Hello,

We build large moulded and printed parts in a research hall, and we need a floor-standing six-axis industrial robot arm with a head for printing plastic filament. The head lays a course on a curved mould, then presses it down with a roller, without a tool change. We and our partners will take 400 a year.

The arm must carry 150 kg at a reach of 2.2 m, measured from its upright axis to the wrist centre. The load's centre of mass may lie 200 mm in front of the tool flange and 150 mm off its axis. The head counts as part of that load. We need 80°/s on the three main axes and 100°/s on the wrist axes, at least 300° of swing at the base, and ±270° at the tool with all its lines connected. Play in any one wrist joint may show as 0.3 mm at the nozzle, no more.

The roller must cover 120 mm, press with 800 N and keep that force while the surface rises or falls within 15 mm. Filament is 1.75 mm.

The floor has eight M24 anchors on a circle of 800 mm, in pairs 15° apart about the diagonals. The base may take 850 x 1,100 mm, and the whole robot may weigh 1,100 kg. The tool flange follows ISO 9409-1, size 160, because we also use other tools. A separate cabinet supplies three-phase 400 V and 24 V; the hall has air at 6 bar and reaches 40 °C.

When power fails, the arm must hold still and the roller must stop pushing. After an emergency stop, we must be able to free a trapped person one joint at a time.

It should be a middle-priced machine. The maker is a machine-building shop. It has no gear grinder, and its largest mill has less travel than a robot base is long.

Regards

The designer's answer:

The reach and the load set the shoulder, so I start there. I divide the 2.2 m into 320 mm from the upright axis to the shoulder, 975 mm of lower arm, and a forearm 887 mm long and offset by 200. Stretched out, that is 320 + 975 + √(887² + 200²) = 2,204 mm to the wrist centre. The flange lies 200 mm further on.

**A shoulder without a counterweight**

The load's centre can lie √(400² + 150²) = 427 mm from the wrist centre, or 2.31 m from the shoulder. That gives 150 · 9.81 · 2.31 = 3.4 kN m. I estimate the lower arm at 170 kg, the elbow at 154 and the forearm with wrist at 156, which add about 4.8 kN m. The shoulder must hold 8.2 kN m.

A balancer would relieve it, but it adds a heavy unit and two more pivots. On these estimates a motor alone can just do it. 48 N m through a reducer of 211 to 1 is 10.1 kN m before losses, and I rate the joint at 8.5. The 32 N m motor of axes 1 and 3 would give 6.8 and fail, so axis 2 gets a longer stack, 165 mm against 100, and cooling pads.

I also consider a parallel link, with the elbow's motor down at the shoulder. That motor weighs some 25 kg, so moving it saves 25 · 9.81 · 0.975 = 240 N m of 8,200. A second arm with its bearings isn't worth that. The motor rides on the elbow.

Axes 1, 2, 3 and 6 get bought cycloidal reducers. They take shocks of twice the rated torque, and their main bearings carry the joint, so no separate bearings are needed. The shoulder's carrier is held by twelve M16 on a 240 circle: at 120 kN each and a friction of 0.15 they pass 26 kN m, against a peak of 17.

Axis 3 sees about 3.1 kN m and is rated at 3.7. Axis 1 only accelerates. With about 2,000 kg m² at full stretch and 8.8 kN m of peak torque, it reaches 100°/s in 0.4 s. Its motor stands 170 mm off centre and drives through 22 and 114 teeth, which keeps the middle free for the cables.

The end stop of axis 1 is a 45 mm pin of tempered 42CrMo4 under the frame. Peak torque puts 8,800 / 0.278 = 32 kN on it, up to 150 mm from its socket: 530 MPa, which it holds. In a crash at speed it bends and is replaced, which is cheaper than a cracked casting.

**Getting the lines through the wrist**

The wrist motors could sit behind the elbow and drive through nested shafts. Those shafts would fill the tube that I need for the head's lead and its hose. So motors 5 and 6 sit in the wrist, and the tube keeps an 80 mm bore. To pay for that weight, the fork and covers are aluminium A356; the links nearer the floor, and the small tilt housing, are ductile iron.

Axis 4 needs a free centre, and axis 5 has no room for a motor on its own line. Both motors stand at the side, which suits spur gears. The load asks 150 · 9.81 · 0.427 = 630 N m of each, plus a little for the tilt housing. The motor gives 8 N m, so I want more than 100 to 1. In two stages, 115 to 1 needs 10.7 in each: a 172-tooth wheel on a 16-tooth pinion, over 500 mm across at module 3. Three stages fit, with 115 to 1 on axis 4 and 139 to 1 on axis 5, both rated at 800 N m.

Play decides the gear quality. I allow 0.04 mm in the motor's mesh and 0.02 in the two slower ones. At axis 5 the last mesh gives 0.02 / 99 rad, or 0.69 arcmin, and all three give 0.97. The nozzle is 0.89 m away, so that shows as 0.25 mm. Hobbed and hardened teeth won't hold this. The shop hobs them in 16MnCr5, and an outside gear shop grinds the flanks. At 40 °C, though, the aluminium fork spreads the last pair's axes 123 · 20 · 10⁻⁵ = 0.025 mm more than the steel gears grow. That adds 0.018 mm of play there, and with the two faster pairs, which spread too, it makes 0.46 mm at the nozzle.

Every joint must twist its cables without rubbing them. I allow 180° per metre. Axis 1 has 1.2 m to twist by 170°, which is 142° per metre. In the tube the bundle lies as a helix of six turns, and ±300° changes that by less than one turn. The near trunnion of the tilt joint is hollow, and a spare loop at the flange follows axis 6.

**A roller that pushes evenly**

If the robot pressed by position, each millimetre of mould error would change the force. A spring squeezed 60 mm for 900 N would still vary by 300 N over 20 mm. Two air cylinders of 40 mm bore keep the force nearly level. They need 900 / 2,513 mm² = 0.36 MPa for the roller and 400 / 2,513 = 0.16 for their return springs, together 0.52 and under the hall's 6 bar.

They push a slide with 20 mm of travel on two hardened 40 mm rods. The roller works leaning 40°, so the side push is 900 · tan 40° = 755 N. It acts 499 mm beyond the inner ball bushes, and the bush pairs are 199 apart: 755 · 499 / 199 / 2 = 0.95 kN on each outer bush. The cylinders sit to one side and raise that to about 1.2 kN, against a rating of 2.2. Even at 900 N with the slide fully out, axis 5 would see 755 · 0.80 + 900 · 0.02 = 622 N m, inside its 800. On a mould that lies below the head, the head's weight works against this push and lowers it.

The slide weighs some 25 kg. With the cylinders vented, it would drop 20 mm and rest on the part with 245 N. So each cylinder has a long, soft spring round its rod that draws the slide back. The two pull 400 N with the slide in and 460 with it out, which leaves at least 155 N for friction. In return, the roller's force falls from 900 to 840 N over the travel, still above the 800 asked for.

The nozzle stands ahead of the roller. The head prints in one pass, tips over, and rolls on the way back.

**Pieces for 400 a year**

That volume pays for foundry patterns but not for casting dies. The large links, covers and motor caps are sand-cast and milled. The base is milled one half at a time, to suit the table. The lower arm's hubs lie 975 mm apart, more than the base casting's 805, so how they stay parallel over two settings has to be worked out. The rear box is laser-cut sheet, bent and welded, and the head is mostly laser-cut or milled 6061 plate. Shafts and the tube are turned. Motors are built in the shop from bought windings, magnets, brakes and resolvers. Bearings, seals, valves, connectors and the hot end are bought too.

**Putting it together and freeing a joint**

Reducer 1 goes into the frame, and both are lowered onto the base and bolted from below. The shoulder's drive is already in the frame. The lower arm follows, then the elbow with the finished wrist, the rear box and last the head. The harness goes in before covers and motor caps close. Motors 2, 3 and 6 carry their input gears, so each comes out as one unit.

Each motor has a brake that closes without current. Six buttons in the rear box release one brake each while held, from a 24 V rail that stays live after a stop. They lie 7 mm behind finger holes, out of reach of a boot. Without current the valves vent both cylinders, and their springs draw the roller off the part.

**Check against the brief**

- Load and reach: the reach is met on paper at 2,204 mm, the load isn't shown yet. The shoulder has only 0.3 kN m in hand at full stretch, on estimated masses. These must be worked out from the model, and its motor temperature must be tested there; if either fails, the motor needs a longer stack.
- Speed: met, with 90°/s or more on the main axes and 120°/s or more on the wrist. Axis 2 is the tightest, at 15 · 211 = 3,165 rpm of 3,200.
- Swing: met, 340°. Tool turn: the joint gives ±300°; whether the head's lead and hose wrap freely to both ends is to be tested. With this head on, the controller limits axis 5 to 113°, so that the head clears the fork.
- Play: missed at axis 5 in a hall at 40 °C, with 0.46 mm against 0.3; its last wheel must be split and sprung, as the shoulder has no torque to spare for an iron fork. At 20 °C it's 0.25 mm calculated at axis 5 and less at axis 4; to be tested on ground gears. Axis 6 depends on the bought reducer, which may have 5 arcmin with the nozzle under 200 mm off its axis.
- Roller: width, force and travel are met, with 134 mm, 840 to 900 N along the slide, so at least 840 / cos 40° = 1,097 N square to the mould before friction, and 20 mm, which at 40° follows 15.3 mm square to the surface. The return springs account for those 60 N; how level the force stays with friction in the cylinders and the slide's own weight as well is to be tested. Whether a course still bonds when it is pressed on the return pass is to be tested.
- Filament: met, the feed wheel's gap and the spool are for 1.75 mm.
- Floor and flange: met. The base takes 760 x 992 mm without the cabinet's plugs, which have 108 mm left, and fits the anchors. The flange has the standard's holes, its 100 mm recess and its 200 mm rim; with a rim of 210, a tool that centres on it wouldn't fit.
- Mass: estimated at 935 kg with the head. Adding up my link estimates gives nearer 1,030. The 70 kg then left under 1,100 are less than the two figures differ by, so the limit isn't shown to hold until the pieces are added up one by one; to be weighed.
- Heat: to be tested. Motor 3's cable has no reserve at its rated 14 A inside the arm's bundle; I rely on its average current being about half, as holding 3.1 kN m takes 3,100 / 201 = 15 of the motor's 32 N m. The drive must be set to cap that average.
- Power failure and freeing a person: not fully met. The brakes hold the arm, the valves vent, the springs draw the roller back and the buttons free each joint, but one weak spot remains: a released joint sinks under its load, so the arm must be held first. The cabinet, which isn't part of the model, shorts the motors' windings whenever their power is off, to let a freed joint creep down instead of falling. Whether the shoulder's motor can then brake the 8,200 / 211 = 39 N m of its load, how fast the arm sinks, and whether helpers can still push a joint aside have to be worked out before release.
- Price: not costed. The outside grinding and four reducers will weigh most.

design.py (build123d, millimetres) builds the pieces and their assembly, and ends with product, the parts list, where each made piece names the folder of its shop programs. Its other words: bodies: what moves as one, the first standing still; joins: how the copies of a body hold; joints: a tree, each at 0 in the pose drawn; stops: copies that meet at the end of a range; couples: gears, screws, belts and cables; cables: drawn only; order: each copy with the way it comes from, and how far; show: about six seconds of the product at work; stands: false if it is held, hung or bolted down; mounted: what a wall, door or bench holds; yearly: how many are made in a year; spec: the ratings, loads, sizes and flows of such a product; drives: what moves each axis; tools: tool points with their payload; tolerances: datums, sizes and fits that matter, by piece. Part 1 of 6:

FILE: design.py
"""Six-axis industrial robot, 150 kg at 2.2 m, with a filament printing head and its pressing roller.

Every link has its own frame on its axis: the arm reaches toward -x, +y is the robot's right, and z is up at zero.
"""

import math
from collections import defaultdict
from dataclasses import dataclass, replace
from functools import cache

from build123d import *


# ---------------------------------------------------------------- axes
SHOULDER = (-320, 680)  # axis 2 in the frame: x, z
LOWER_ARM, ELBOW_OFFSET, FOREARM, WRIST = 975, 200, 887, 200
POSE = {1: 0, 2: 50.5, 3: 0.5, 4: -6, 5: 1, 6: 0}
RANGES = {1: (-170, 170), 2: (-65, 140), 3: (-180, 70), 4: (-300, 300), 5: (-130, 130), 6: (-300, 300)}
SPEEDS = {1: 100, 2: 90, 3: 90, 4: 150, 5: 120, 6: 190}

# ---------------------------------------------------------------- shop sizes
DRAFT = math.tan(math.radians(1.5))
PILOT_PLAY = 0.04  # off the diameter of a spigot
SPIGOT_PLAY = 0.12  # where spigot or bore is milled
CENTRING_PLAY = 0.02  # where a spigot centres a gear, a rotor or a resolver
DOWEL_POSITION = 0.02  # zone of a closely placed dowel hole
SLOT_PLAY = (2, 0.02)  # of a dowel in its slot: along, across
RING_GRIP, CONE_GRIP = 0.01, 0.02  # k5 and k6: on the seat of a small bearing ring, and of a large one
SEAT_GRIPS = {47: 0.025, 52: 0.035, 72: 0.035, 125: 0.05, 165: 0.03, 190: 0.03}  # off the bore for an outer ring: N7 in aluminium, M7 in iron
PRESS = {16: 0.03, 24: 0.04, 32: 0.05}  # on a pressed shaft, by its diameter
GASKET, GASKET_GAP = 0.5, 0.4  # free and fitted
SHIM = 0.5  # nominal; each is picked for the preload of its pair of taper bearings
RING_GROOVE, FACE_RING_CORD = (3.4, 1.9), 2.5  # O-ring in a face: width and depth of its groove
GLAND, GLAND_CORD = 2.8, 2  # O-ring in a corner: the chamfer that holds it
LEAD = 0.5  # lead-in chamfer
RAMP = (3, 20)  # lead-in for an O-ring: length, angle
MARK_DEPTH = 1.5  # of the zero marks
# metric screws: pitch, clearance hole, head, hexagon socket, counterbore
METRIC = {3: (0.5, 3.4, 5.5, 2.5, 6.5), 4: (0.7, 4.5, 7, 3, 8), 5: (0.8, 5.5, 8.5, 4, 10), 6: (1, 6.6, 10, 5, 11), 8: (1.25, 9, 13, 6, 15),
          10: (1.5, 11, 16, 8, 18), 12: (1.75, 13.5, 18, 10, 20), 16: (2, 17.5, 24, 14, 26), 24: (3, 26, 36, 19, 46)}

# ---------------------------------------------------------------- base
BASE_SOLE, BASE_DECK, BASE_TOP = 15, 180, 280
BASE_OUTSIDE = [(0, BASE_SOLE), (357, BASE_SOLE), (352, 170), (343, BASE_DECK), (203, 187), (196, 194), (193, BASE_TOP), (0, BASE_TOP)]  # r, z
BASE_INSIDE = [(0, BASE_SOLE - 1), (348, BASE_SOLE - 1), (343, 155), (334, 165), (186, 171), (183, 205), (177, 210), (147, 210), (143, 205), (141, 183), (0, 183)]
WEB, WEB_ANGLES, WEB_OUTLINE = 10, (30, 60, 120, 150), [(140, 215), (140, 185), (172, 185), (186, 140), (350, 60), (350, 215)]  # under the deck
GRIP_X, GRIP_YS = 325, (35, -11)  # cable clamps under the deck
FOOT_IN, FOOT_OUT, FOOT_TOP, FOOT_CORNER, FOOT_PAD = 192, 380, 46, 22, 72
FOOT_CIRCLE, FOOT_ANGLES = 800, (37.5, 52.5)  # eight M24 floor bolts
FOOT_JACKS = [(345, 345), (300, 348)]  # M12 levelling threads
GUSSET, GUSSET_OUTLINE = 24, [(265, FOOT_TOP - 5), (377, FOOT_TOP - 5), (345, 160, 12), (300, 176), (265, 176)]
RIB_ANGLES, RIB_PLAN, RIB_TOP = [37.5 + 15 * k for k in range(8)], [(232, -13, 4), (345, -22, 4), (345, 22, 4), (232, 13, 4)], 195
DECK_PAD, DECK_PAD_TOP = [(323, 126, 4), (304, 167, 4), (244, 141, 4), (263, 111, 4)], 192
FRONT_NOTCH, FRONT_NOTCH_BACK = [(-68, 75, 10), (68, 75, 10), (97, 205), (-97, 205)], -228
STOP_LUG, STOP_LUG_TOP = [(235, -25, 5), (312, -25, 5), (312, 25, 5), (235, 25, 5)], 250
CASTLES, CASTLE_WIDTH, CASTLE_FLOOR, CASTLE_ROOT = 16, 44, 256, 179
DEEP_CASTLE, MARK_LUG = (180, 30, 222), (24, 250)  # notch: angle, width, floor; lug: width, reach
DUCT_END, DUCT_HALF, DUCT_WINDOW = 425, 150, [(-105, 45, 15), (105, 45, 15), (105, 150, 15), (-105, 150, 15)]

# ---------------------------------------------------------------- frame
TABLE_SOLE, TABLE_TOP = 287, 418
TABLE_OUTSIDE = [(0, TABLE_SOLE), (228, TABLE_SOLE), (228, 337), (222, 345), (204, 352), (204, 358), (208, 362), (208, 400), (200, 408), (198, TABLE_TOP), (84, TABLE_TOP), (70, 434), (0, 434)]
MOTOR2_SEAT, DRUM_NEAR, DRUM_FAR = -130, -90, 30
DRUM_OUTSIDE = [(0, MOTOR2_SEAT), (161, MOTOR2_SEAT), (167, -123), (171, -96), (177, DRUM_NEAR), (217, DRUM_NEAR), (221, -86), (223, -26), (225, -22), (226, 0), (225, DRUM_FAR), (0, DRUM_FAR)]  # r, y
NECK_OUTLINE = [(-525, 610), (-537, 545, 30), (-488, 492, 30), (-455, 425, 30), (-370, 364, 120), (-120, 356), (-120, 470, 40), (-150, 560)]  # x, z
NECK_FOOT = [(-300, 364), (-240, 352, 40), (-204, 332), (-86, 332), (-86, 417), (-121, 417, 34), (-121, 456), (-134, 456), (-134, 372), (-300, 372)]  # blends the neck into rim and lid
NECK_BLEND, NECK_BLEND_END = [(-80, 400), (-114, 400), (-114, 417), (-87, 417, 26), (-87, 446), (-80, 446)], -108  # y, z; x
STAY_OUTLINE, STAY_SIDES = [(-178, 400), (172, 400), (172, 417), (150, 434, 20), (66, 434, 30), (-64, 662, 8), (-104, 664), (-118, 590), (-150, 530), (-150, 450, 60), (-178, 417)], (52, 94)
STAY_ROOT = [(-146, 404), (-92, 404), (-84, 650), (-100, 655), (-120, 595), (-154, 536)]
CHIN_OUTLINE, CHIN_FAR = [(-363, 462), (-372, 418, 6), (-350, 406, 20), (-326, 406, 8), (-326, 460)], 92
MOTOR1_ANGLE, MOTOR1_SEAT, MOTOR1_BLOCK = -9, 438, (62, 272, -134, 80)  # block: x from, x to, y from, y to
MOTOR1_UNDER = 356
PIN_CIRCLE, PIN_D, PIN_SEAT, PIN_TIP = 278, 45, 350, 200
PIN_SOCKET, PIN_BOSS, PIN_BOSS_SIDES = 76, (76, 88), (-38, 44)  # depth; width and height
MARK_PAD, MARK_PAD_AT = [(0, -220), (26, -220), (22, -242), (0, -242)], (0, 314)  # r, y
DRAIN_BOSS, DRAIN_BOSS_AT = [(0, DRUM_NEAR), (18, DRUM_NEAR), (16, -95), (0, -95)], (198, -112)  # r, y; radius and angle on the drum
STAY_BOSS_AT, STAY_BOSS_TOP = (10, 68), 552  # for a harness clamp

# ---------------------------------------------------------------- lower arm
ARM_PARTING = 166
ARM_ROWS = [(70, 168, 84, 226, 30), (150, 156, 82, 234, 30), (285, 150, 82, 250, 32), (400, 141, 100, 266, 31), (590, 127, 166, 298, 17), (770, 116, 186, 314, 9), (LOWER_ARM, 112, 186, 302, 9)]  # z, half width, inner face, outer face, bevel
ARM_BEVEL, ARM_WALL = 48, 9
HUB2_R, HUB2_RIM, HUB2_FACE, HUB2_RECESS, HUB2_BOSS, HUB2_OUTER, HUB2_DISH, HUB2_FLOOR = 163, 180, 100, 280, 154, 218, 145, 92
HUB3_R, HUB3_FACE, HUB3_BOSS, HUB3_OUTER, HUB3_DISH, HUB3_FLOOR = 122, 160, 117, 306, 104, 184
ARM_WINDOW = (503, 100, 72)  # height on the arm, length, width
ARM_PAD, ARM_PAD_SIDES = [(-122, 478), (-147, 482, 4), (-144, 542, 4), (-118, 546)], (184, 256)
DAMPER_SIZE, DAMPER_ANGLE, DAMPER_CIRCLES = (46, 32, 28), 22, (252, 168)  # end stops of axes 2 and 3

# ---------------------------------------------------------------- elbow housing
TUBE_AT = (0, ELBOW_OFFSET)  # y, z
COLLAR_FACE, MOTOR4_SEAT, CASE_JOINT, CASE_BACK = -182, 148, 236, 274
BARREL_OUTSIDE = [(0, COLLAR_FACE), (110, COLLAR_FACE), (113, -174), (121, -171), (122, -105), (112, -88), (104, -84), (100, -60), (100, 84), (104, 90), (104, 160), (0, 160)]  # r, x
TOP_PAD, TOP_PAD_HALF = [(-96, 270), (-96, 306), (-68, 306), (-62, 302), (-34, 302), (-16, 316, 6), (165, 313), (165, 270)], 52
COLLAR_PAD, COLLAR_PAD_FACE = (-170, -145, 140, 213), -126  # x from, x to, z from, z to
CASE_OUTLINE = [(139, 130, 60), (139, 268, 60), (76, 340, 50), (0, 351), (-110, 324, 25), (-322, 228, 14), (-322, 84, 14), (-200, 70, 40), (0, 57), (82, 70, 40)]  # y, z
CASE_BROW = [(130, 302), (208, 360), (130, 360)]  # x, z
CASE_LUG = [(186, 205), (188, 284, 4), (234, 284, 4), (234, 205)]
COVER_NOTCH, COVER_NOTCH_FLOOR, COVER_RECESS = (-75, -40, 324, 360), 250, (152, 1.5)
MOTOR3_SEAT, ELBOW_FAR = -6, 128
ELBOW_DRUM = [(0, -3), (152, -3), (165, 0), (162, ELBOW_FAR), (0, ELBOW_FAR)]  # r, y
ELBOW_LUG, ELBOW_LUG_NEAR, ELBOW_LUG_FAR = [(-150, 32), (-212, 44, 6), (-210, 72, 6), (-176, 100), (-150, 165, 6), (-110, 174, 6), (-84, 130)], -8, 146
BARREL_BOSS_AT, BARREL_BOSS_FACE = (0, 228), 104  # for a harness clamp
MOTOR4_AT, MOTOR4_FACING = (-260, 160), [(-350, 50), (-196, 50), (-196, 300), (-350, 300)]

# ---------------------------------------------------------------- wrist
FORK_BACK, FORK_NEAR, FORK_FAR, FORK_JOINT = 525, -150, 140, 169
FORK_R, CHEEK_R = 110, 119
FORK_SIDE = [(FORK_BACK, 103), (368, 108), (338, FORK_R), (-FORK_R, FORK_R, FORK_R - 1), (-FORK_R, -FORK_R, FORK_R - 1), (338, -FORK_R), (368, -108), (FORK_BACK, -103)]  # x, z
CHEEK_SIDE = [(345, 84, 30), (235, CHEEK_R, 80), (-CHEEK_R, CHEEK_R, CHEEK_R - 1), (-CHEEK_R, -CHEEK_R, CHEEK_R - 1), (235, -CHEEK_R, 80), (345, -84, 30)]
GAP_NEAR, GAP_FAR = -103, 108
GAP_SIDE = [(-130, 130), (330, 130), (318, 109), (262, 102), (192, 42, 20), (158, 0), (192, -42, 20), (262, -102), (318, -109), (330, -130), (-130, -130)]
CHEEK_PAD, CHEEK_PAD_FACE = [(40, 40), (84, 88, 6), (194, 88, 6), (222, 110), (300, 60), (300, -60), (222, -110), (194, -88, 6), (84, -88, 6), (40, -40)], 101
BOSS_FAR, BOSS_NEAR, BOSS_R, CLUSTER_BOSS = 84, -96, 74, (50, 94)  # radius, face
WRIST_COVER_FACE, WRIST_COVER_BEVEL, WRIST_COVER_KNEE = -179, 40, 420
WRIST_COVER_GROOVES, GROOVE_HALF, GROOVE_DEPTH = [(-85, 76, 0), (228, 440, 0), (400, 540, 11.3)], 21, 2.5  # x from, x to, slope about the knee
CHEEK_COVER_FACE = 190
TILT_FACE, TILT_BACK, MOTOR6_SEAT = -146, -25, -75
TILT_OUTSIDE = [(0, TILT_FACE), (97, TILT_FACE), (100, -143), (100, -88), (97, -82), (96, -55), (90, -28), (60, TILT_BACK), (0, TILT_BACK)]  # r, x
EAR_R, EAR_FAR, EAR_NEAR = 58, (64, 82), (-76, -94)
EAR_OUTLINE = [(-70, -EAR_R), (EAR_R, -EAR_R, EAR_R - 1), (EAR_R, EAR_R, EAR_R - 1), (-70, EAR_R)]
NECK_R, NECK_FLAT, NECK_LENGTH, TUBE_D = 124, 103, 77, 175

# ---------------------------------------------------------------- rear box and guard
BOX_BACK, BOX_HALF, BOX_TOP, BOX_SHEET, BOX_PLATE = 582, 275, 211, 3, 6
LID_FRONT, LID_BACK, LID_CORNER, LID_SHEET, LID_SKIRT, LID_HALF = 392, 604, 38, 2, 14, 280
PANEL_SIZE, PANEL_WINDOW, PANEL_PLACES, PANEL_Z = (190, 160), (144, 108), (-175, 25), 115
BRAKE_PANEL_SIZE, FINGER_HOLE = (176, 140), 16  # inside the box: each button lies 7 behind its own hole in the cover, where no boot or cable gets
PANEL_BACKS = (BOX_BACK - BOX_PLATE - BOX_SHEET, BOX_BACK)
POWER_PLUG_AT, POWER_PLUG_SIZE, POWER_WINDOW, SIGNAL_PLUG_AT = (205, 115), (72, 132, 30), (44, 92), (140, 75)
POWER_PINS, POWER_PIN_PITCH = (2.5, 2.5, 4, 4, 4, 2.5, 2.5), (9, 11)  # diameter in each row of four
HEAD_PLUG_AT, HEAD_AIR_AT = (140, 115), (140, 152)
BOARD_SIZE, BOARD_HOLES, BOARD_THICK, STANDOFF = (134, 96), (61, 42), 1.6, 30
BOARD_PLUGS = {"brake supply": (-30, -36), "brakes": (0, 36), "resolvers": (-32, 0), "logic supply": (52, 26), "battery": (32, 38)}
BUTTONS = tuple((u, 20) for u in range(-50, 51, 20))  # brake release
BATTERY_AT, EARTH_AT = (500, 180), (50, 166)
GUARD_R, GUARD_HALF_ANGLE, GUARD_HEIGHT, GUARD_SHEET, GUARD_BEND, GUARD_LAND, GUARD_LEGS = 188, 29, 201, 2, 3, 10, (66, 18)
GUARD_TOP, GUARD_POSTS, GUARD_POST_HEIGHT = 3, ((-42, -158), (42, -158)), 190
JUNCTION_AT, JUNCTION_SIZE, JUNCTION_FOOT = (-20, -117), (120, 60, 180), 156  # behind the guard
CORD_GRIP, CORD_GRIP_PITCH, FIRST_CORD_GRIP = (5, 16), 28, (-42, 50)  # wall and length; x, z on the junction's face toward the cable tube
UMBILICAL_D = 6
JUNCTION_LEADS = {  # diameter, and column and row of its cord grip
    "power 1": (13, 3, 1), "power 2": (19, 2, 2), "power 3": (11, 3, 0), "wrist power": (13, 2, 1),
    "resolvers": (12, 1, 0), "brakes": (9, 1, 1), "head in": (UMBILICAL_D, 2, 0), "air in": (UMBILICAL_D, 0, 1),
    "motor 1": (12, 3, 2), "motor 2": (15, 0, 3), "motor 3": (10, 3, 4), "motor 4": (9, 3, 3), "motor 5": (9, 1, 4), "motor 6": (9, 1, 3),
    "head out": (UMBILICAL_D, 2, 3), "air out": (UMBILICAL_D, 2, 4),
}
HARNESS_CLAMPS = {"Tall": (200, 30, 10), "Long": (80, 30, 6), "Short": (38, 30, 6), "Wide": (38, 36, 6), "Small": (18, 13, 6)}  # height, bore, stud
CLAMP_POSTS = {kind: sizes[0] for kind, sizes in HARNESS_CLAMPS.items()}

# ---------------------------------------------------------------- head: x = 0 on the tool flange
ADAPTER_THICK, ADAPTER_HALF, ADAPTER_SPAN = 22, 81, (-132, 172)
ADAPTER_SPIGOT = 5  # in the recess of the tool flange
PLATE, PLATE_IN, HEAD_STROKE = 10, 70, 20
SIDE_OUTLINE = [(-10, 355), (-82, 355), (-86, 274, 2), (-486, 135, 6), (-589, 56), (-613, 42, 14), (-616, 19, 14), (-598, 6, 2), (-597, -7, 4), (-576, -27, 3), (-553, -28, 2), (-553, -50, 2), (-512, -85, 3),
                (-420, -89, 2), (-419, -134, 2), (-409, -135, 2), (-324, -169, 2), (-323, -232, 3), (-30, -232, 3), (-ADAPTER_THICK, -132), (-ADAPTER_THICK, 172), (-32, 269, 2), (-14, 270)]  # x, z
CARRIER_OUTLINE = [(-2, 172), (-194, 175, 10), (-226, 166, 3), (-240, -10, 3), (-238, -236, 3), (-288, -236, 3), (-302, -304, 8), (-36, -306, 3), (-16, -132), (-2, -110, 3)]
SERVICE_OUTLINE = [(-177, 237, 2), (-246, 238, 6), (-311, 216, 2), (-313, 60, 4), (-177, 60, 4)]
SERVICE_SOCKET, SERVICE_AIR = (-275, 130), (-225, 130)
COUPLING_BLOCK = (-82, -14, 275, 355)
GUIDE_ZS, GUIDE_D, CROSS_XS, CROSS_THICK, CROSS_SPAN = (-96, 96), 40, (-56, -297), 12, (-142, 142)
BUSH_D, BUSH_LENGTH, BUSH_FLANGE, BUSH_CIRCLE = 60, 80, (75, 13), 78  # linear ball bush LMK40
GAP_GUARD, GAP_GUARD_SHEET = (-58, -2, *ADAPTER_SPAN), 2  # covers the slide's gap on the far side, as the carrier does on the near one
REST_PAD = (-416, -401, -130, -87)
SPACER_D, SPACERS = 42, ((-113, 232), (-445, -4), (-520, -40))
TANK_D, TANK_LENGTH, TANK_Y, TANKS = 50, 264, -126, ((-33, 126), (-12, 40), (-40, -124), (-22, -202))  # top end: x, z
TANK_END = (42, 24)  # diameter, length
CLAMP_WIDTH, CLAMP_THICK, CLAMP_GAP, CLAMP_PITCH, CLAMP_STATIONS = 76, 12, 3, 31, (32, 163)
PUSH_BAR, PUSH_BLOCK, PUSH_FACE = (-301, -281, -78, 56), (-337, -291, -230, -174), -140
REGULATOR_AT, VALVE_BLOCK = (-150, -43), (-277, -51, -278, -242)
RESERVOIR_PORTS, CYLINDER_PORTS = (92, 106), (84, 132)  # from the top end
REGULATOR_PORTS, VALVE_PORTS = ((-140, -62), (-140, -24)), tuple((x, -260) for x in range(-96, -167, -14))
HOSE_WINDOW = (-163, -70, -214, 140)
ROLLER_AT, ROLLER_D, ROLLER_HALF, ROLLER_FLANGE = (-582, 20), 68, 67, 54  # where it works, the roller stands 5 proud of the plates
ROLLER_CORE, ROLLER_BOSS = 58, (20, 2)  # under the silicone sleeve; on the flange
SPOOL_AT, SPOOL_D, SPOOL_SIDES, SPOOL_POST_AT, SPOOL_ARM_Y, SPOOL_ARM_WIDTH = (-437, 200), 182, (6, 62), (-378, 100), -5, 32
BRACKET_OUTLINE = [(-494, 148, 3), (-514, 144, 6), (-568, 123), (-553, 79, 3), (-528, 56, 4), (-478, 96, 4)]
EXTRUDER_AT, EXTRUDER_LEAN = (-563, 108), 19
HOLDER, EXTRUDER_AXIS, EXTRUDER_SIZE, EXTRUDER_THICK = (-48, -50, 20, -14, 10), (-48, 43), 42, 24  # holder: x to 0, y from, y to, z from, z to
FILAMENT, FEED_WHEEL_D, FEED_BITE, FILAMENT_LEVEL, HOT_END_LENGTH = 1.75, 11, 0.3, 13, 44
FILAMENT_OFFSET = FEED_BITE - (FEED_WHEEL_D + FILAMENT) / 2


# ================================================================ features
CUT = Mode.SUBTRACT


def spot(axis, level, u=0.0, v=0.0):
    """The point at that level along an axis; u and v are the two other coordinates, in the order x, y, z."""
    return Vector({"X": (level, u, v), "Y": (u, level, v), "Z": (u, v, level)}[axis])


def across(axis, level):
    return {"X": Plane.YZ.offset(level), "Y": Plane.XZ.offset(-level), "Z": Plane.XY.offset(level)}[axis]


def polar(r, angle, centre=(0, 0)):
    return centre[0] + r * math.cos(math.radians(angle)), centre[1] + r * math.sin(math.radians(angle))


def circle_of(d, count, start=None):
    return tuple(polar(d / 2, (180 / count if start is None else start) + 360 * k / count) for k in range(count))


def corners_of(u, v):
    return (u, v), (-u, v), (-u, -v), (u, -v)


def oblong(u0, u1, v0, v1, r=0):
    return [(u0, v0, r), (u1, v0, r), (u1, v1, r), (u0, v1, r)]


def centred(size, at=(0, 0), r=0):
    return oblong(at[0] - size[0] / 2, at[0] + size[0] / 2, at[1] - size[1] / 2, at[1] + size[1] / 2, r)


def quartered(corners):
    """An outline from its first quarter."""
    return [(*tuple(Vector(c[0], c[1]).rotate(Axis.Z, 90 * k))[:2], *c[2:]) for k in range(4) for c in corners]


def shifted_outline(corners, to):
    return [(c[0] + to[0], c[1] + to[1], *c[2:]) for c in corners]


def inset(corners, by):
    """The outline (u, v, corner radius) moved inward."""
    p = [Vector(c[0], c[1]) for c in corners]
    sense = math.copysign(1, sum(a.cross(b).Z for a, b in zip(p, p[1:] + p[:1])))
    moved = []
    for k, c in enumerate(corners):
        a, b = (p[k] - p[k - 1]).normalized(), (p[(k + 1) % len(p)] - p[k]).normalized()
        q = p[k] + Vector(-a.Y - b.Y, a.X + b.X) * (sense * by / (1 + a.dot(b)))
        r = c[2] if len(c) > 2 else 0
        moved.append((q.X, q.Y, r and max(r - by * math.copysign(1, a.cross(b).Z * sense), 1)))
    return moved


def outline(corners):
    """A face in XY from its corners (u, v, radius)."""
    p, runs = [Vector(c[0], c[1]) for c in corners], []
    for k, c in enumerate(corners):
        if len(c) < 3 or not c[2]:
            runs.append([p[k]])
            continue
        a, b = (p[k - 1] - p[k]).normalized(), (p[(k + 1) % len(p)] - p[k]).normalized()
        half = math.acos(a.dot(b)) / 2
        runs.append([p[k] + a * (c[2] / math.tan(half)), p[k] + (a + b).normalized() * (c[2] / math.sin(half) - c[2]), p[k] + b * (c[2] / math.tan(half))])
    edges = []
    for run, after in zip(runs, runs[1:] + runs[:1]):
        edges += [Edge.make_three_point_arc(*run)] if len(run) == 3 else []
        edges += [Edge.make_line(run[-1], after[0])] if (run[-1] - after[0]).length > 1e-6 else []
    face = Face(Wire(edges))
    return face if face.normal_at().Z > 0 else -face


def disc(d, centre=(0, 0)):
    return Face(Wire.make_circle(d / 2, Plane(origin=(*centre, 0))))


def discs(*circles):
    """One face from overlapping circles (d, centre)."""
    first, *rest = [disc(*c) for c in circles]
    return first.fuse(*rest).clean().face()


def face_of(shape):
    return outline(shape) if isinstance(shape, list) else shape


def prism(axis, shape, a, b):
    """The sketch, extruded along an axis from a to b."""
    return Solid.extrude(across(axis, a) * face_of(shape), spot(axis, b - a))


def ruled(axis, *sections):
    """A loft with straight flanks through sections (level, corners)."""
    return Solid.make_loft([(across(axis, level) * outline(corners)).outer_wire() for level, corners in sections], ruled=True)


def drafted(axis, corners, parting, *ends):
    """The outline, drawn from the parting to one end or two with foundry draft."""
    levels = sorted((parting, *ends))
    return ruled(axis, *[(level, inset(corners, abs(level - parting) * DRAFT)) for level in levels])


def revolved(profile, axis="Z", centre=(0, 0)):
    """The half section (r, level), revolved about an axis."""
    section = Face(Wire.make_polygon([spot(axis, level, centre[0], centre[1] - r) for r, level in profile]))
    return Solid.revolve(section, 360, Axis(spot(axis, 0, *centre), spot(axis, 1)))


def rod(axis, d, a, b, centre=(0, 0)):
    return prism(axis, disc(d, centre), a, b)


def stepped(start, *steps):
    """One side of a half section from its steps (diameter, up to level)."""
    side = []
    for d, end in steps:
        side += [(d / 2, start), (d / 2, end)]
        start = end
    return side


def section(outside, inside=None, edge=LEAD):
    """A closed half section from its outer and inner side, both rising, with its square outer edges chamfered."""
    p = [Vector(*q) for q in outside + (inside or [(0, outside[0][1]), (0, outside[-1][1])])[::-1]]
    closed = []
    for before, here, after in zip(p[-1:] + p, p, p[1:] + p[:1]):
        a, b = here - before, after - here
        square = edge and here.X > 0 and a.normalized().cross(b.normalized()).Z > 0.999 and min(a.length, b.length) > 2.2 * edge
        closed += [here - a.normalized() * edge, here + b.normalized() * edge] if square else [here]
    return [(round(q.X, 3), round(q.Y, 3)) for q in closed]


def ring(d, bore, a, b, edge=0.0):
    return section(stepped(a, (d, b)), stepped(a, (bore, b)), edge)


@dataclass(frozen=True)
class Seat:
    """A flat face: the way it looks ("+Z", "-Y"), its level on that axis, and its middle."""
    way: str
    level: float
    centre: tuple = (0, 0)

    @property
    def sign(self):
        return 1 if self.way[0] == "+" else -1

    @property
    def out(self):
        return spot(self.way[1], self.sign)

    def point(self, u=0.0, v=0.0, above=0.0):
        return spot(self.way[1], self.level + self.sign * above, self.centre[0] + u, self.centre[1] + v)

    def place(self, u=0.0, v=0.0, above=0.0):
        return Plane(self.point(u, v, above), x_dir=spot(self.way[1], 0, 1, 0), z_dir=self.out).location

    def raised(self, by):
        return replace(self, level=self.level + self.sign * by)

    def flipped(self):
        return replace(self, way="+-"[self.sign > 0] + self.way[1])


FLAT = Seat("+Z", 0)


@dataclass(frozen=True)
class Holes:
    """Holes in a seat. kind: drill, ream or tap; sink: diameter and depth of a counterbore; proud: how far metal may stand above the seat."""
    seat: Seat
    points: tuple
    d: float
    depth: float
    kind: str = "drill"
    through: bool = True
    sink: tuple = ()
    proud: float = 0
    fine: float = 0

    @property
    def pitch(self):
        return self.fine or METRIC[self.d][0]

    @property
    def drill_d(self):
        return round(self.d - (self.pitch - 0.01 if self.kind == "tap" else (0.2 if self.d <= 13 else 0.5) * (self.kind == "ream")), 1)

    @property
    def drill_depth(self):
        return self.depth + (0 if self.through else 3 * self.pitch if self.kind == "tap" else 0.6 * (self.kind == "ream"))

    def tools(self):
        r, tip = self.drill_d / 2, -self.drill_depth
        full = -self.depth if self.kind == "tap" else tip
        side = stepped(self.proud, *([(self.sink[0], -self.sink[1])] if self.sink else []), (self.d, full))
        end = [(0, tip)] if self.through else [(r, full), (r, tip), (0, tip - 0.6 * r * (self.drill_d <= 25))]
        tool = revolved(list(dict.fromkeys([(0, self.proud), *side, *end])))
        return [tool.moved(self.seat.place(*p)) for p in self.points]


@dataclass(frozen=True)
class Bore:
    """A stepped bore in a seat, with a lead-in at each step: (diameter, depth), widest first.
    fine: which step is a close fit; ramp: an O-ring is pushed into that step; groove: diameter, depth of its near and its far flank."""
    seat: Seat
    steps: tuple
    lead: float = LEAD
    fine: int = None
    ramp: bool = False
    groove: tuple = ()

    def tools(self):
        side, top = [(0, 0)], 0
        for k, (d, depth) in enumerate(self.steps):
            long, angle = RAMP if self.ramp and k == self.fine else (self.lead, 45)
            side += [(d / 2 + long * math.tan(math.radians(angle)), -top), (d / 2, -top - long), (d / 2, -depth)]
            top = depth
        if self.groove:
            d, near, far = self.groove
            side[3:3] = [(side[2][0], -near), (d / 2, -near), (d / 2, -far), (side[2][0], -far)]
        return [revolved(list(dict.fromkeys([*side, (0, -top)]))).moved(self.seat.place())]


@dataclass(frozen=True)
class Slot:
    """For a dowel that only keeps a piece from turning: it is long toward the dowel or pilot that locates the piece."""
    seat: Seat
    d: float
    at: tuple
    toward: tuple = (0, 0)
    through: float = 0

    @property
    def depth(self):
        return dowel_holes(self.seat, self.d, through=self.through).depth

    @property
    def shape(self):
        length, width = (self.d + play for play in SLOT_PLAY)
        angle = math.degrees(math.atan2(self.toward[1] - self.at[1], self.toward[0] - self.at[0]))
        return Pos(*self.seat.centre) * Pos(*self.at) * Rot(0, 0, angle) * outline(centred((length, width), r=width / 2))

    def tools(self):
        return [prism(self.seat.way[1], self.shape, self.seat.level, self.seat.raised(-self.depth).level)]


@dataclass(frozen=True)
class Mark:
    """A V-notch across a seat. When an axis is at zero, its two marks take the edge of one rule, and the motor's turn count is set."""
    seat: Seat
    ends: tuple

    def tools(self):
        start, end = (self.seat.point(*p) for p in self.ends)
        vee = outline([(-MARK_DEPTH, 0), (MARK_DEPTH, -2 * MARK_DEPTH), (MARK_DEPTH, 2 * MARK_DEPTH)])
        return [Solid.extrude(Plane(start, self.seat.out, end - start) * vee, end - start)]


@dataclass(frozen=True)
class Bolts:
    """A pattern of socket screws. Its seat is the joint face, looking toward the heads; grip lies between that face and the heads."""
    points: tuple
    size: int
    length: int
    grip: float

    def tapped(self, seat, through=0):
        return Holes(seat, self.points, self.size, through or math.ceil(self.length - self.grip + 2 * METRIC[self.size][0]), "tap", bool(through))

    def clear(self, seat, thickness=0, proud=0):
        thickness = thickness or self.grip
        sink = (METRIC[self.size][4], thickness - self.grip) if thickness > self.grip or proud else ()
        return Holes(seat.raised(thickness), self.points, METRIC[self.size][1], thickness, sink=sink, proud=proud)


def stud_holes(kind, seat, *points, **more):
    """For harness clamps of that kind."""
    thread = HARNESS_CLAMPS[kind][2]
    return Holes(seat, points, thread, 2 * thread, "tap", False, **more)


def pressed(d):
    return d + PRESS[d]


def spigot(d):
    """What slides into a milled bore of that size."""
    return d - max(SPIGOT_PLAY, round(0.0006 * d, 2))


def face_groove(d, level=0):
    return revolved(ring(d + RING_GROOVE[0], d - RING_GROOVE[0], level - RING_GROOVE[1], level + RING_GROOVE[1]))


def machine(*features):
    """Takes bores, holes and marks out of the part that is being built."""
    for feature in features:
        add(feature.tools(), mode=CUT)


@dataclass(frozen=True)
class Gear:
    """Involute spur teeth, 20 degrees."""
    module: float
    teeth: int
    shift: float = 0
    backlash: float = 0.06

    @property
    def r(self):
        return self.module * self.teeth / 2

    @property
    def tip(self):
        return round(2 * (self.r + self.module * (1 + self.shift)), 2)

    def face(self):
        angle = math.radians(20)
        base, root = self.r * math.cos(angle), self.r - self.module * (1.25 - self.shift)
        involute = lambda a: math.tan(a) - a
        thick = (self.module * (math.pi / 2 + 2 * self.shift * math.tan(angle)) - self.backlash) / (2 * self.r) + involute(angle)
        half = lambda r: math.degrees(thick - involute(math.acos(min(base / r, 1))))
        low, high, pitch = max(base, root), self.tip / 2, 360 / self.teeth
        edges = []
        for k in range(self.teeth):
            on = lambda r, side, tooth=k: polar(r, tooth * pitch + side * half(r))
            edges += [Edge.make_three_point_arc(*[on(r, side) for r in (low, (low + high) / 2, high)]) for side in (-1, 1)]
            edges += [Edge.make_line(on(root, side), on(low, side)) for side in (-1, 1) if low > root]
            edges += [Edge.make_line(on(high, -1), on(high, 1)), Edge.make_line(on(root, 1), on(root, -1, k + 1))]
        return Face(Wire(edges))


def meshed(gear, at, turned, other, other_at):
    """The angle at which the other gear's teeth lie in the gaps of the first."""
    line = math.degrees(math.atan2(other_at[1] - at[1], other_at[0] - at[0]))
    return line + 180 + 180 / other.teeth + (line - turned) * gear.teeth / other.teeth


# ================================================================ drives
BALL_BEARINGS = {"623": (3, 10, 4), "6001": (12, 28, 8), "6203": (17, 40, 12), "6205": (25, 52, 15), "6207": (35, 72, 17), "61818": (90, 115, 13)}
TAPER_BEARINGS = {"30204": (20, 47, 15.25), "32918": (90, 125, 23), "32924": (120, 165, 29), "32928": (140, 190, 32)}
BEARINGS = BALL_BEARINGS | TAPER_BEARINGS
SEALS = {25: (40, 7), 35: (52, 7), 80: (100, 10), 90: (110, 8), 105: (130, 12), 125: (150, 12), 175: (200, 13)}  # shaft: outside, width
CIRCLIPS = {52: (2, 55, 2.15, 4.7, 6.7, 7.6), 72: (2.5, 75, 2.65, 6.4, 7.8, 9.6)}  # DIN 472 by bore: thickness, groove, its width, back, lugs, gap
WAVE_WASHERS = {40: (39.6, 33.2, 0.5, 1.9, 3.55, 70), 52: (51.6, 43.5, 0.6, 2.4, 4.8, 100)}  # by bore: outside, inside, sheet, fitted and free height, N
SEAT_RING_CORD, SEAT_RING_GROOVE = 2, (2.7, 1.65)  # O-ring that keeps a sliding outer ring from creeping: width and depth of its groove
RESOLVER_D, RESOLVER_LENGTH, RESOLVER_BORE, RESOLVER_GAP = 52, 16, 12, 32
RESOLVER_SCREWS = Bolts(circle_of(43, 2), 3, 20, RESOLVER_LENGTH)
SHIELD_THICK, MOTOR_SPIGOT, CLIP_HUB, CAP_END, REGISTER = 8, 4, 7.5, 5.5, 2.5
STATOR_SEAT = 130  # the longest; the rest of a longer stack lies in a relief


def bearing_seat(name):
    """Diameter and depth of the bore that an outer ring is pressed into."""
    _, outside, width = BEARINGS[name]
    return outside - SEAT_GRIPS[outside], width


def cone_seat(name):
    return BEARINGS[name][0] + CONE_GRIP


@dataclass(frozen=True)
class Key:
    """DIN 6885 A, on a shaft of diameter d."""
    name: str
    d: float
    width: float
    height: float
    length: float
    depth: float  # in the shaft


KEYS = {key.d: key for key in (Key("Key 5", 16, 5, 5, 14, 3), Key("Key 8", 24, 8, 7, 14, 4), Key("Key 10", 32, 10, 8, 18, 5))}
BRAKE_KEY = replace(KEYS[24], name="Brake key", length=28)


@dataclass(frozen=True)
class Motor:
    """A servo motor along z, its flange face on z = 0 and its shaft toward -z."""
    name: str
    size: float
    flat: float
    flute: tuple  # corner of the flute on the diagonal, its radius
    plate: float
    pilot: tuple  # diameter, height
    body: float  # where the rear shield ends
    cap: float
    stator: tuple  # outside, bore, start, stack length, end winding
    shrink: float  # off the housing's bore; the stator stays gripped up to 125 C
    shaft: tuple  # under the magnets, at the rear shoulder
    nose: tuple  # diameter and length of a keyed end; without one, the shaft ends in a pinion
    brake_key: Key
    bearings: tuple
    brake: tuple  # diameter, length, screw circle, screw
    tie: tuple  # u, v, screw
    mount: Bolts
    torque: float  # rated, N m; three times that for seconds
    grams: tuple  # stator, rotor
    pads: tuple = ()  # across the cooling pads, their width

    @property
    def long_name(self):
        return "Shoulder" if self.pads else self.name

    @property
    def shaft_name(self):
        return f"{'Wrist' if self.name == 'Small' and self.nose else self.long_name} motor shaft"

    @property
    def nose_root(self):
        return -self.pilot[1] - 2

    @property
    def nose_key_at(self):
        return (self.nose_root - self.nose[1]) / 2

    @property
    def brake_key_at(self):
        return self.body + 3 + self.brake_key.length / 2

    @property
    def plate_outline(self):
        return oblong(-self.size / 2, self.size / 2, -self.size / 2, self.size / 2, self.size / 2 - self.mount.points[0][0])

    @property
    def fluted(self):
        return quartered([(self.size / 2, self.flat / 2, 3), (self.flute[0], *self.flute), (self.flat / 2, self.size / 2, 3)])

    @property
    def profile(self):
        far, half = (v / 2 for v in self.pads or (0, 0))
        return quartered([(far, half, 2), (half + 17, half, 8), (half, half + 17, 8), (half, far, 2)]) if self.pads else self.fluted

    @property
    def front(self):
        return BEARINGS[self.bearings[0]]

    @property
    def rear(self):
        return BEARINGS[self.bearings[1]]

    @property
    def front_at(self):
        return self.plate + MOTOR_SPIGOT - self.front[2]

    @property
    def rear_at(self):
        return self.body - 6 - self.rear[2]

    @property
    def brake_pilot(self):
        return self.rear[1] - 9

    @property
    def stator_stop(self):
        return self.stator[2] + self.stator[3]

    @property
    def ring_d(self):
        return self.pilot[0] + 14

    @property
    def tie_points(self):
        return tuple(quartered([self.tie[:2]]))

    @property
    def flange_screws(self):
        return Bolts(self.tie_points, self.tie[2], 5 * round((self.plate + self.tie[2] - 1) / 5), self.plate - self.tie[2] - 1)

    @property
    def cap_screws(self):
        """They clamp cap and shield to the housing."""
        return Bolts(self.tie_points, self.tie[2], 10 * round((self.cap + 6) / 10), self.cap - 4)

    @property
    def lead_hole(self):
        """In the shield, beside the brake."""
        return Holes(FLAT, (polar((self.brake[0] + self.stator[0]) / 4 - 1, -120),), (self.stator[0] - self.brake[0]) // 3, SHIELD_THICK + MOTOR_SPIGOT)

    @property
    def brake_screws(self):
        return Bolts(circle_of(self.brake[2], 3), self.brake[3], self.brake[1] + 7, self.brake[1])

    @property
    def socket_seat(self):
        return Seat("+X", self.size / 2 - 2, (0, self.cap - 20))

    @property
    def socket(self):
        """Thread, body diameter and outlet height of the angled socket."""
        return (20, 26, 36) if self.size > 150 else (16, 20, 20)


LARGE = Motor("Large", 182, 96, (62, 20), 22, (130, 6), 188, 62, (160, 102, 48, 100, 18), 0.2, (44, 32), (32, 36), BRAKE_KEY, ("6207", "6205"), (130, 33, 116, 6), (82, 36, 6),
              Bolts(corners_of(72, 72), 12, 40, 22), 32, (10000, 3600))
SHOULDER_MOTOR = replace(LARGE, body=248, stator=(160, 116, 48, 165, 18), torque=48, grams=(11500, 7800), pads=(226, 110))
SMALL = Motor("Small", 122, 76, (41, 8), 18, (50, 5), 150, 55, (104, 63, 40, 75, 14), 0.13, (31, 23), (), KEYS[16], ("6205", "6203"), (88, 28, 78, 4), (54, 28, 4),
              Bolts(corners_of(48, 48), 8, 30, 18), 8, (3300, 1100))
WRIST_MOTOR = replace(SMALL, nose=(16, 30))
SMALL_PINION_SPAN = (-56, -37)


@dataclass(frozen=True)
class Reducer:
    """A two-stage cycloidal reducer along z: the flange of its case seats on z = 0, the motor lies toward -z."""
    pins: int
    spur: tuple  # teeth of the input gear and of a crank's gear
    flange: tuple  # diameter, thickness
    body: float
    back: float
    top: float
    out: float
    bearing: tuple  # bore, outside, width
    output: float  # diameter
    seal: float  # width
    crank_circle: float
    centre: float  # bore
    planet: float  # thickness
    case_bolts: Bolts
    carrier_bolts: Bolts
    dowel: tuple  # diameter, place

    @property
    def ratio(self):
        return 1 + self.pins * self.spur[1] / self.spur[0]

    @property
    def pin_circle(self):
        return round(0.3 * self.bearing[0] + 0.7 * self.bearing[1])

    @property
    def pin_d(self):
        return round(1.3 * self.pin_circle / self.pins)

    @property
    def eccentric(self):
        return round(0.3 * self.pin_circle / self.pins, 1)

    @property
    def room(self):
        """Where the discs lie, between the two flanges of the carrier."""
        return self.bearing[2] - self.back, self.top - self.seal - self.bearing[2] - 2

    @property
    def sun_r(self):
        return self.crank_circle / 2 * self.spur[0] / sum(self.spur)

    @property
    def crank(self):
        """Diameters of a crank's journals and eccentrics."""
        return round(0.11 * self.bearing[0]), round(0.16 * self.bearing[0])

    @property
    def pocket(self):
        return self.back + self.planet + 6


REDUCERS = {
    1: Reducer(52, (52, 34), (410, 36), 330, 30, 95, 105, (270, 310, 25), 280, 12, 200, 100, 14, Bolts(circle_of(370, 12), 16, 45, 19), Bolts(circle_of(240, 12), 16, 55, 29), (12, (-120, 0))),
    2: Reducer(40, (12, 63), (390, 45), 330, 52, 68, 80, (270, 310, 25), 280, 12, 168, 60, 14, Bolts(circle_of(360, 16), 12, 50, 32), Bolts(circle_of(240, 12), 16, 55, 30), (12, (-120, 0))),
    3: Reducer(40, (12, 60), (300, 32), 245, 40, 50, 60, (200, 230, 18), 210, 10, 128, 46, 14, Bolts(circle_of(273, 16), 10, 35, 21), Bolts(circle_of(176, 12), 12, 45, 26), (10, (-88, 0))),
    6: Reducer(52, (20, 35), (170, 28), 136, 21, 28, 30, (106, 126, 10), 114, 5, 78, 34, 9, Bolts(circle_of(153, 12, 0), 6, 30, 21), Bolts(circle_of(78, 6), 10, 20, 6), (8, (-39, 0))),
}
REDUCER_SEATS = {1: Seat("-Z", 320), 2: Seat("+Y", -20, SHOULDER), 3: Seat("+Y", 96), 6: Seat("-X", TILT_FACE)}
OUTPUT_SEATS = {k: REDUCER_SEATS[k].raised(r.out) for k, r in REDUCERS.items()}
OUTPUT_PILOT, FLANGE_PILOT, CASE_RING_CORD = 6, 50, 3
HUB2_SEAT, HUB3_SEAT = Seat("+Y", OUTPUT_SEATS[2].level), Seat("+Y", OUTPUT_SEATS[3].level, (0, LOWER_ARM))
HUB2_LIP, HUB3_LIP = HUB2_SEAT.level - OUTPUT_PILOT, HUB3_SEAT.level - OUTPUT_PILOT
DOWELS = {6: 16, 8: 16, 10: 24, 12: 24}  # diameter: length


def dowel_holes(seat, d, *points, through=0):
    return Holes(seat, points, d, through or DOWELS[d] / 2 + 1, "ream", bool(through))


def hole_and_slot(seat, d, first, second):
    """In a cover that goes on two dowels."""
    return [dowel_holes(seat, d, first), Slot(seat, d, second, first)]


PINION1, CENTRE_GEAR, CENTRE_GEAR_SPAN = Gear(2.5, 22), Gear(2.5, 114), (378, 400)
MOTOR1_AT = polar(PINION1.r + CENTRE_GEAR.r, MOTOR1_ANGLE)
CENTRE_PILOT, CENTRE_SCREWS, CENTRE_BEARING_AT = 100, Bolts(circle_of(120, 6), 8, 20, 11), 404
CABLE_TUBE, CABLE_TUBE_TOP, CABLE_TUBE_SCREWS = (80, 70, 116), 436, Bolts(circle_of(100, 3), 6, 16, 6)

FAST_MESH, SLOW_MESH = 0.02, 0.01  # off each gear's tooth
MOTOR_PINION, FIRST_PINION, SECOND_PINION = PINIONS = Gear(1.5, 14, 0.3, FAST_MESH), Gear(2, 16, 0.3, SLOW_MESH), Gear(3, 16, 0.3, SLOW_MESH)
GEAR_ROOM, MOTOR_WALL = 52, 36
FIRST_WHEEL_SPAN, FIRST_PINION_SPAN, SECOND_WHEEL_SPAN, SECOND_PINION_SPAN = (2, 19), (31, 51), (32, 51), (2, 30)

FIRST_SEAT, SECOND_SEAT = 24, 32
SECOND_PRESS = 0.09  # this fit alone carries the peak torque; the wheel goes on warm, and its flanks are ground on the shaft


@dataclass(frozen=True)
class Train:
    """Three spur stages on the floor of a gear case; the places of its four shafts."""
    floor: Seat
    motor: tuple
    first: tuple
    second: tuple
    out: tuple
    wheels: tuple

    @property
    def ratio(self):
        return math.prod(w.teeth / p.teeth for w, p in zip(self.wheels, PINIONS))

    def room(self):
        return discs((SMALL.pilot[0] + 8, self.motor), *[(w.tip + 7, at) for w, at in zip(self.wheels, (self.first, self.second, self.out))])

    def bearing_bores(self, seat):
        return [Bore(replace(seat, centre=at), (bearing_seat("30204"),), fine=0) for at in (self.first, self.second)]


def knee(a, from_a, b, from_b):
    """The point at these distances from a and b, to the left of the way from a to b."""
    span = math.dist(a, b)
    return polar(from_a, math.degrees(math.atan2(b[1] - a[1], b[0] - a[0]) + math.acos((from_a ** 2 + span ** 2 - from_b ** 2) / (2 * from_a * span))), a)


ROLL_WHEELS, TILT_WHEELS = (tuple(replace(p, teeth=count, shift=-p.shift) for p, count in zip(PINIONS, teeth)) for teeth in ((70, 72, 82), (84, 90, 66)))
ROLL_SPANS, TILT_SPANS = ([w.r + p.r for w, p in zip(wheels, PINIONS)] for wheels in (ROLL_WHEELS, TILT_WHEELS))
ROLL_SECOND = polar(ROLL_SPANS[2], 176, TUBE_AT)
TRAIN4 = Train(Seat("+X", MOTOR4_SEAT + MOTOR_WALL), MOTOR4_AT, knee(ROLL_SECOND, ROLL_SPANS[1], MOTOR4_AT, ROLL_SPANS[0]), ROLL_SECOND, TUBE_AT, ROLL_WHEELS)
TRAIN5 = Train(Seat("+Y", FORK_JOINT - GEAR_ROOM), (sum(TILT_SPANS), 0), (sum(TILT_SPANS[1:]), 0), (TILT_SPANS[2], 0), (0, 0), TILT_WHEELS)
MOTOR_SEATS = {1: Seat("+Z", MOTOR1_SEAT, MOTOR1_AT), 2: Seat("-Y", MOTOR2_SEAT, SHOULDER), 3: Seat("-Y", MOTOR3_SEAT), 4: Seat("-X", MOTOR4_SEAT, MOTOR4_AT),
               5: Seat("-Y", TRAIN5.floor.level - MOTOR_WALL, TRAIN5.motor), 6: Seat("+X", MOTOR6_SEAT)}
MOTORS = {1: LARGE, 2: SHOULDER_MOTOR, 3: LARGE, 4: SMALL, 5: SMALL, 6: WRIST_MOTOR}
PLUG_THREAD, PLUG_RING = (16, 1.5), (20, 16.2, 1.5)


def plug_holes(seat, points, depth):
    return Holes(seat, points, PLUG_THREAD[0], depth, "tap", sink=(24, 3 + PLUG_RING[2]), proud=4, fine=PLUG_THREAD[1])


# ================================================================ outer bodies of the castings
QUADRANTS = [(1, 1), (-1, 1), (-1, -1), (1, -1)]
FOOT_HOLES = tuple(polar(FOOT_CIRCLE / 2, a + 90 * k) for k in range(4) for a in FOOT_ANGLES)


@cache
def base_skin():
    foot = drafted("Z", [(FOOT_IN, FOOT_IN), (FOOT_OUT, FOOT_IN, 5), (FOOT_OUT, FOOT_OUT, FOOT_CORNER), (FOOT_IN, FOOT_OUT, 5)], BASE_SOLE, FOOT_TOP)
    blade = drafted("Z", oblong(250, FOOT_OUT + 10, FOOT_IN + 1.5, FOOT_IN + 1.5 + GUSSET), FOOT_TOP - 6, BASE_DECK)
    gusset = (blade & prism("Y", GUSSET_OUTLINE, 0, FOOT_OUT)).solid()
    rib = drafted("Z", RIB_PLAN, BASE_DECK - 8, RIB_TOP)
    castle = lambda width, floor: drafted("Z", oblong(CASTLE_ROOT, CASTLE_ROOT + 30, -width / 2, width / 2, 4), BASE_TOP + 5, floor)
    with BuildPart() as skin:
        add(revolved(BASE_OUTSIDE))
        with PolarLocations(0, 4):
            add([foot, gusset, gusset.mirror(Plane((0, 0, 0), z_dir=(1, -1, 0)))])
        add([rib.rotate(Axis.Z, side * a) for a in RIB_ANGLES for side in (1, -1)])
        add([drafted("Z", [(a * x, b * y, r) for x, y, r in DECK_PAD], BASE_DECK - 8, DECK_PAD_TOP) for a, b in QUADRANTS])
        add(drafted("Z", oblong(250, DUCT_END + 10, -DUCT_HALF, DUCT_HALF), BASE_SOLE, BASE_DECK + 2))
        split(bisect_by=Plane.YZ.offset(DUCT_END), keep=Keep.BOTTOM)
        add(drafted("Z", STOP_LUG, BASE_DECK - 2, STOP_LUG_TOP))
        add([revolved([(0, 0), (FOOT_PAD / 2 - 1, 0), (FOOT_PAD / 2, BASE_SOLE), (0, BASE_SOLE)], centre=p) for p in FOOT_HOLES])
        add(front_notch(0), mode=CUT)
        with PolarLocations(0, CASTLES, 180 / CASTLES):
            add(castle(CASTLE_WIDTH, CASTLE_FLOOR), mode=CUT)
        add(castle(*DEEP_CASTLE[1:]).rotate(Axis.Z, DEEP_CASTLE[0]), mode=CUT)
        add(drafted("Z", oblong(-MARK_LUG[0] / 2, MARK_LUG[0] / 2, -MARK_LUG[1], -CASTLE_ROOT, 4), CASTLE_FLOOR, BASE_TOP))
    return skin.part


def front_notch(wall):
    back = [(-400, 0), (FRONT_NOTCH_BACK + wall - 8, 0), (FRONT_NOTCH_BACK + wall, 220), (-400, 220)]
    return (prism("X", inset(FRONT_NOTCH, -wall), -400, 0) & prism("Y", back, -200, 200)).solid()


def motor_block_plan():
    x0, x1, y0, y1 = MOTOR1_BLOCK
    return [(x0 + 4, y0, 12), (x1 - 26, y0, 8), (x1 - 3, y0 + 30, 8), (x1, 0), (x1 - 2, y1 - 24, 8), (x1 - 26, y1, 8), (x0 + 2, y1, 12), (x0, 0)]


def pin_boss():
    plan = oblong(-PIN_CIRCLE - PIN_BOSS[0] / 2, -PIN_CIRCLE + PIN_BOSS[0] / 2, PIN_SEAT - 20, PIN_SEAT + PIN_BOSS[1], 16)
    return drafted("Y", plan, 0, *PIN_BOSS_SIDES) - rod("Z", 900, 0, PIN_SEAT)


@cache
def frame_skin():
    y0, y1 = MOTOR1_BLOCK[2:]
    block = prism("Z", motor_block_plan(), MOTOR1_UNDER - 5, MOTOR1_SEAT) & drafted("Y", oblong(0, 300, MOTOR1_UNDER, 500), 0, y0 - 1, y1 + 1)
    with BuildPart() as skin:
        add(revolved(TABLE_OUTSIDE))
        add(revolved(DRUM_OUTSIDE, "Y", SHOULDER))
        add(drafted("Y", NECK_OUTLINE, 0, DRUM_NEAR + 2, DRUM_FAR - 4))
        add(drafted("Y", NECK_FOOT, 0, DRUM_NEAR + 2, DRUM_FAR - 4))
        add((prism("X", NECK_BLEND, -200, NECK_BLEND_END) & rod("Z", 394, TABLE_SOLE, 500)).solid())
        add(block.solid())
        add(drafted("Y", STAY_OUTLINE, *STAY_SIDES))
        add(prism("Y", STAY_ROOT, 0, STAY_SIDES[0]))
        add(drafted("Y", CHIN_OUTLINE, DRUM_FAR - 10, CHIN_FAR))
        add(pin_boss())
        add([revolved(MARK_PAD, "Y", MARK_PAD_AT), revolved(DRAIN_BOSS, "Y", polar(*DRAIN_BOSS_AT, SHOULDER))])
        add(drafted("Y", oblong(STAY_BOSS_AT[0] - 22, STAY_BOSS_AT[0] + 12, STAY_BOSS_TOP - 52, STAY_BOSS_TOP + 0.2, 3), STAY_SIDES[0], STAY_BOSS_AT[1] + 14))
    return skin.part


def arm_section(z, half, inner, outer, bevel):
    widest = max(ARM_PARTING, inner + bevel + 7)
    lean = lambda y: half - abs(y - widest) * DRAFT
    right = [(half - ARM_BEVEL, inner, 30), (lean(inner + bevel), inner + bevel, 6), (half, widest), (lean(outer), outer, 22)]
    return right + [(-c[0], *c[1:]) for c in right[::-1]]


DAMPERS = [(Seat("-Y", face, polar(r, a + toward, hub)), a) for face, r, toward, hub in zip((HUB2_FACE, HUB3_FACE), DAMPER_CIRCLES, (90, -90), ((0, 0), (0, LOWER_ARM))) for a in (-DAMPER_ANGLE, DAMPER_ANGLE)]


def abutment(seat, angle):
    """The bar between a damper and its twin, which takes their blow."""
    end = -math.copysign(DAMPER_SIZE[0] / 2 + 1, seat.centre[0])
    corners = [Vector(seat.centre) + Vector(end, v * DAMPER_SIZE[1] / 2).rotate(Axis.Z, angle) for v in (-1, 1)]
    return [(c.X, c.Y, 3) for c in corners] + [(-c.X, c.Y, 3) for c in corners[::-1]]


@cache
def lower_arm_skin():
    wall = ARM_ROWS[-1][2] + ARM_WALL - 1
    with BuildPart() as skin:
        add(ruled("Z", *[(row[0], arm_section(*row)) for row in [(0, HUB2_R - 30, *ARM_ROWS[0][2:]), *ARM_ROWS]]))
        add(revolved([(0, 60), (HUB2_RECESS + 4, 60), (HUB2_RECESS, HUB2_FACE), (0, HUB2_FACE)], "Y"), mode=CUT)
        add(revolved([(0, HUB2_LIP), (HUB2_BOSS, HUB2_LIP), (HUB2_BOSS + 2, HUB2_FACE - 8), (HUB2_BOSS + 8, HUB2_FACE - 2), (HUB2_RIM - 2, HUB2_FACE - 2), (HUB2_RIM, ARM_PARTING),
                      (HUB2_R, ARM_PARTING + 14), (HUB2_R - 3, HUB2_OUTER), (HUB2_R - 9, HUB2_OUTER + 6), (0, HUB2_OUTER + 6)], "Y"))
        add(revolved([(0, HUB3_LIP), (HUB3_BOSS, HUB3_LIP), (HUB3_R, ARM_PARTING), (HUB3_R - 3, HUB3_OUTER), (HUB3_R - 10, HUB3_OUTER + 8), (0, HUB3_OUTER + 8)], "Y", (0, LOWER_ARM)))
        add(drafted("Y", ARM_PAD, *ARM_PAD_SIDES))
        for (seat, angle), root in zip(DAMPERS[::2], (HUB2_FACE + 1, wall)):
            add(drafted("Y", abutment(seat, angle), root, seat.level - DAMPER_SIZE[2] + 2))
        add([seat.place() * Rot(0, 0, angle) * prism("Z", inset(centred(DAMPER_SIZE, r=3), -3), seat.level - wall, 0) for seat, angle in DAMPERS[2:]])
    return skin.part


@cache
def elbow_skin():
    front = [(MOTOR4_SEAT - 2, -330), (MOTOR4_SEAT - 9, 0), (MOTOR4_SEAT - 5, 150), (CASE_JOINT, 150), (CASE_JOINT, -330)]
    case = (prism("X", CASE_OUTLINE, MOTOR4_SEAT - 20, CASE_JOINT) & prism("Z", front, 0, 400)).solid() - prism("Y", CASE_BROW, -330, 150)
    with BuildPart() as skin:
        add(revolved(BARREL_OUTSIDE, "X", TUBE_AT))
        add(case)
        add(drafted("Y", TOP_PAD, 0, -TOP_PAD_HALF, TOP_PAD_HALF))
        add(drafted("Y", CASE_LUG, -170, CASE_OUTLINE[5][0]))
        add(drafted("Y", oblong(*COLLAR_PAD, 3), -100, COLLAR_PAD_FACE))
        add(revolved(ELBOW_DRUM, "Y"))
        add(drafted("Y", inset(LARGE.plate_outline, 1), -1, MOTOR3_SEAT))
        add(prism("X", MOTOR4_FACING, MOTOR4_SEAT - 20, MOTOR4_SEAT), mode=CUT)
        add(drafted("Y", ELBOW_LUG, 0, ELBOW_LUG_NEAR, ELBOW_LUG_FAR))
        add(boss(10, BARREL_BOSS_FACE - 18, BARREL_BOSS_FACE, BARREL_BOSS_AT))
    return skin.part


def waisted(near, far, half=140):
    """A section (y, z) with draft to both sides of z = 0."""
    lean = math.copysign(half * DRAFT, far - near)
    return [(near, 0), (near + lean, -half), (far - lean, -half), (far, 0), (far - lean, half), (near + lean, half)]


def boss(r, root, face, centre=(0, 0)):
    return revolved([(0, root), (r + abs(face - root) / 3, root), (r, face), (0, face)], "Y", centre)


@cache
def fork_skin():
    half = [(GAP_FAR, 0), (GAP_FAR + 3, 108), (GAP_FAR + 26, 135), (GAP_NEAR - 3.5, 135), (GAP_NEAR, 0)]
    gap = prism("Y", GAP_SIDE, -200, 200) & prism("X", half + [(y, -z) for y, z in half[-2:0:-1]], -200, 400)
    inward = prism("X", waisted(CHEEK_PAD_FACE, 150), -200, 400)
    tail = ruled("X", (335, oblong(100, FORK_JOINT - 3, -80, 80)), (405, oblong(100, FORK_FAR - 6, -60, 60)))
    with BuildPart() as skin:
        add(prism("Y", FORK_SIDE, FORK_NEAR, FORK_FAR + 5))
        add(prism("X", waisted(FORK_NEAR - 20, FORK_FAR), -200, 600), mode=Mode.INTERSECT)
        add(prism("Y", CHEEK_SIDE, GAP_FAR + 6, FORK_JOINT))
        add((tail & prism("X", waisted(0, FORK_JOINT - 4), 0, 600)).solid())
        add(gap.solid(), mode=CUT)
        add((prism("Y", CHEEK_PAD, 90, 130) & inward).solid())
        add((boss(CLUSTER_BOSS[0] - 1, GAP_FAR + 5, CLUSTER_BOSS[1] - 3, TRAIN5.second) & prism("X", waisted(CLUSTER_BOSS[1], 150), 0, 400)).solid())
        add([boss(BOSS_R, GAP_FAR + 5, BOSS_FAR), boss(BOSS_R, GAP_NEAR - 5, BOSS_NEAR)])
    return skin.part


@cache
def tilt_skin():
    with BuildPart() as skin:
        add(revolved(TILT_OUTSIDE, "X"))
        add(prism("Y", EAR_OUTLINE, EAR_NEAR[1], EAR_FAR[1]))
    return skin.part


@cache
def gear_cover_skin():
    with BuildPart() as skin:
        add(ruled("X", (CASE_JOINT, CASE_OUTLINE), (CASE_BACK - 12, inset(CASE_OUTLINE, 1)), (CASE_BACK, inset(CASE_OUTLINE, 12))))
        add(drafted("X", oblong(*COVER_NOTCH, 4), CASE_BACK + 1, COVER_NOTCH_FLOOR), mode=CUT)
    return skin.part
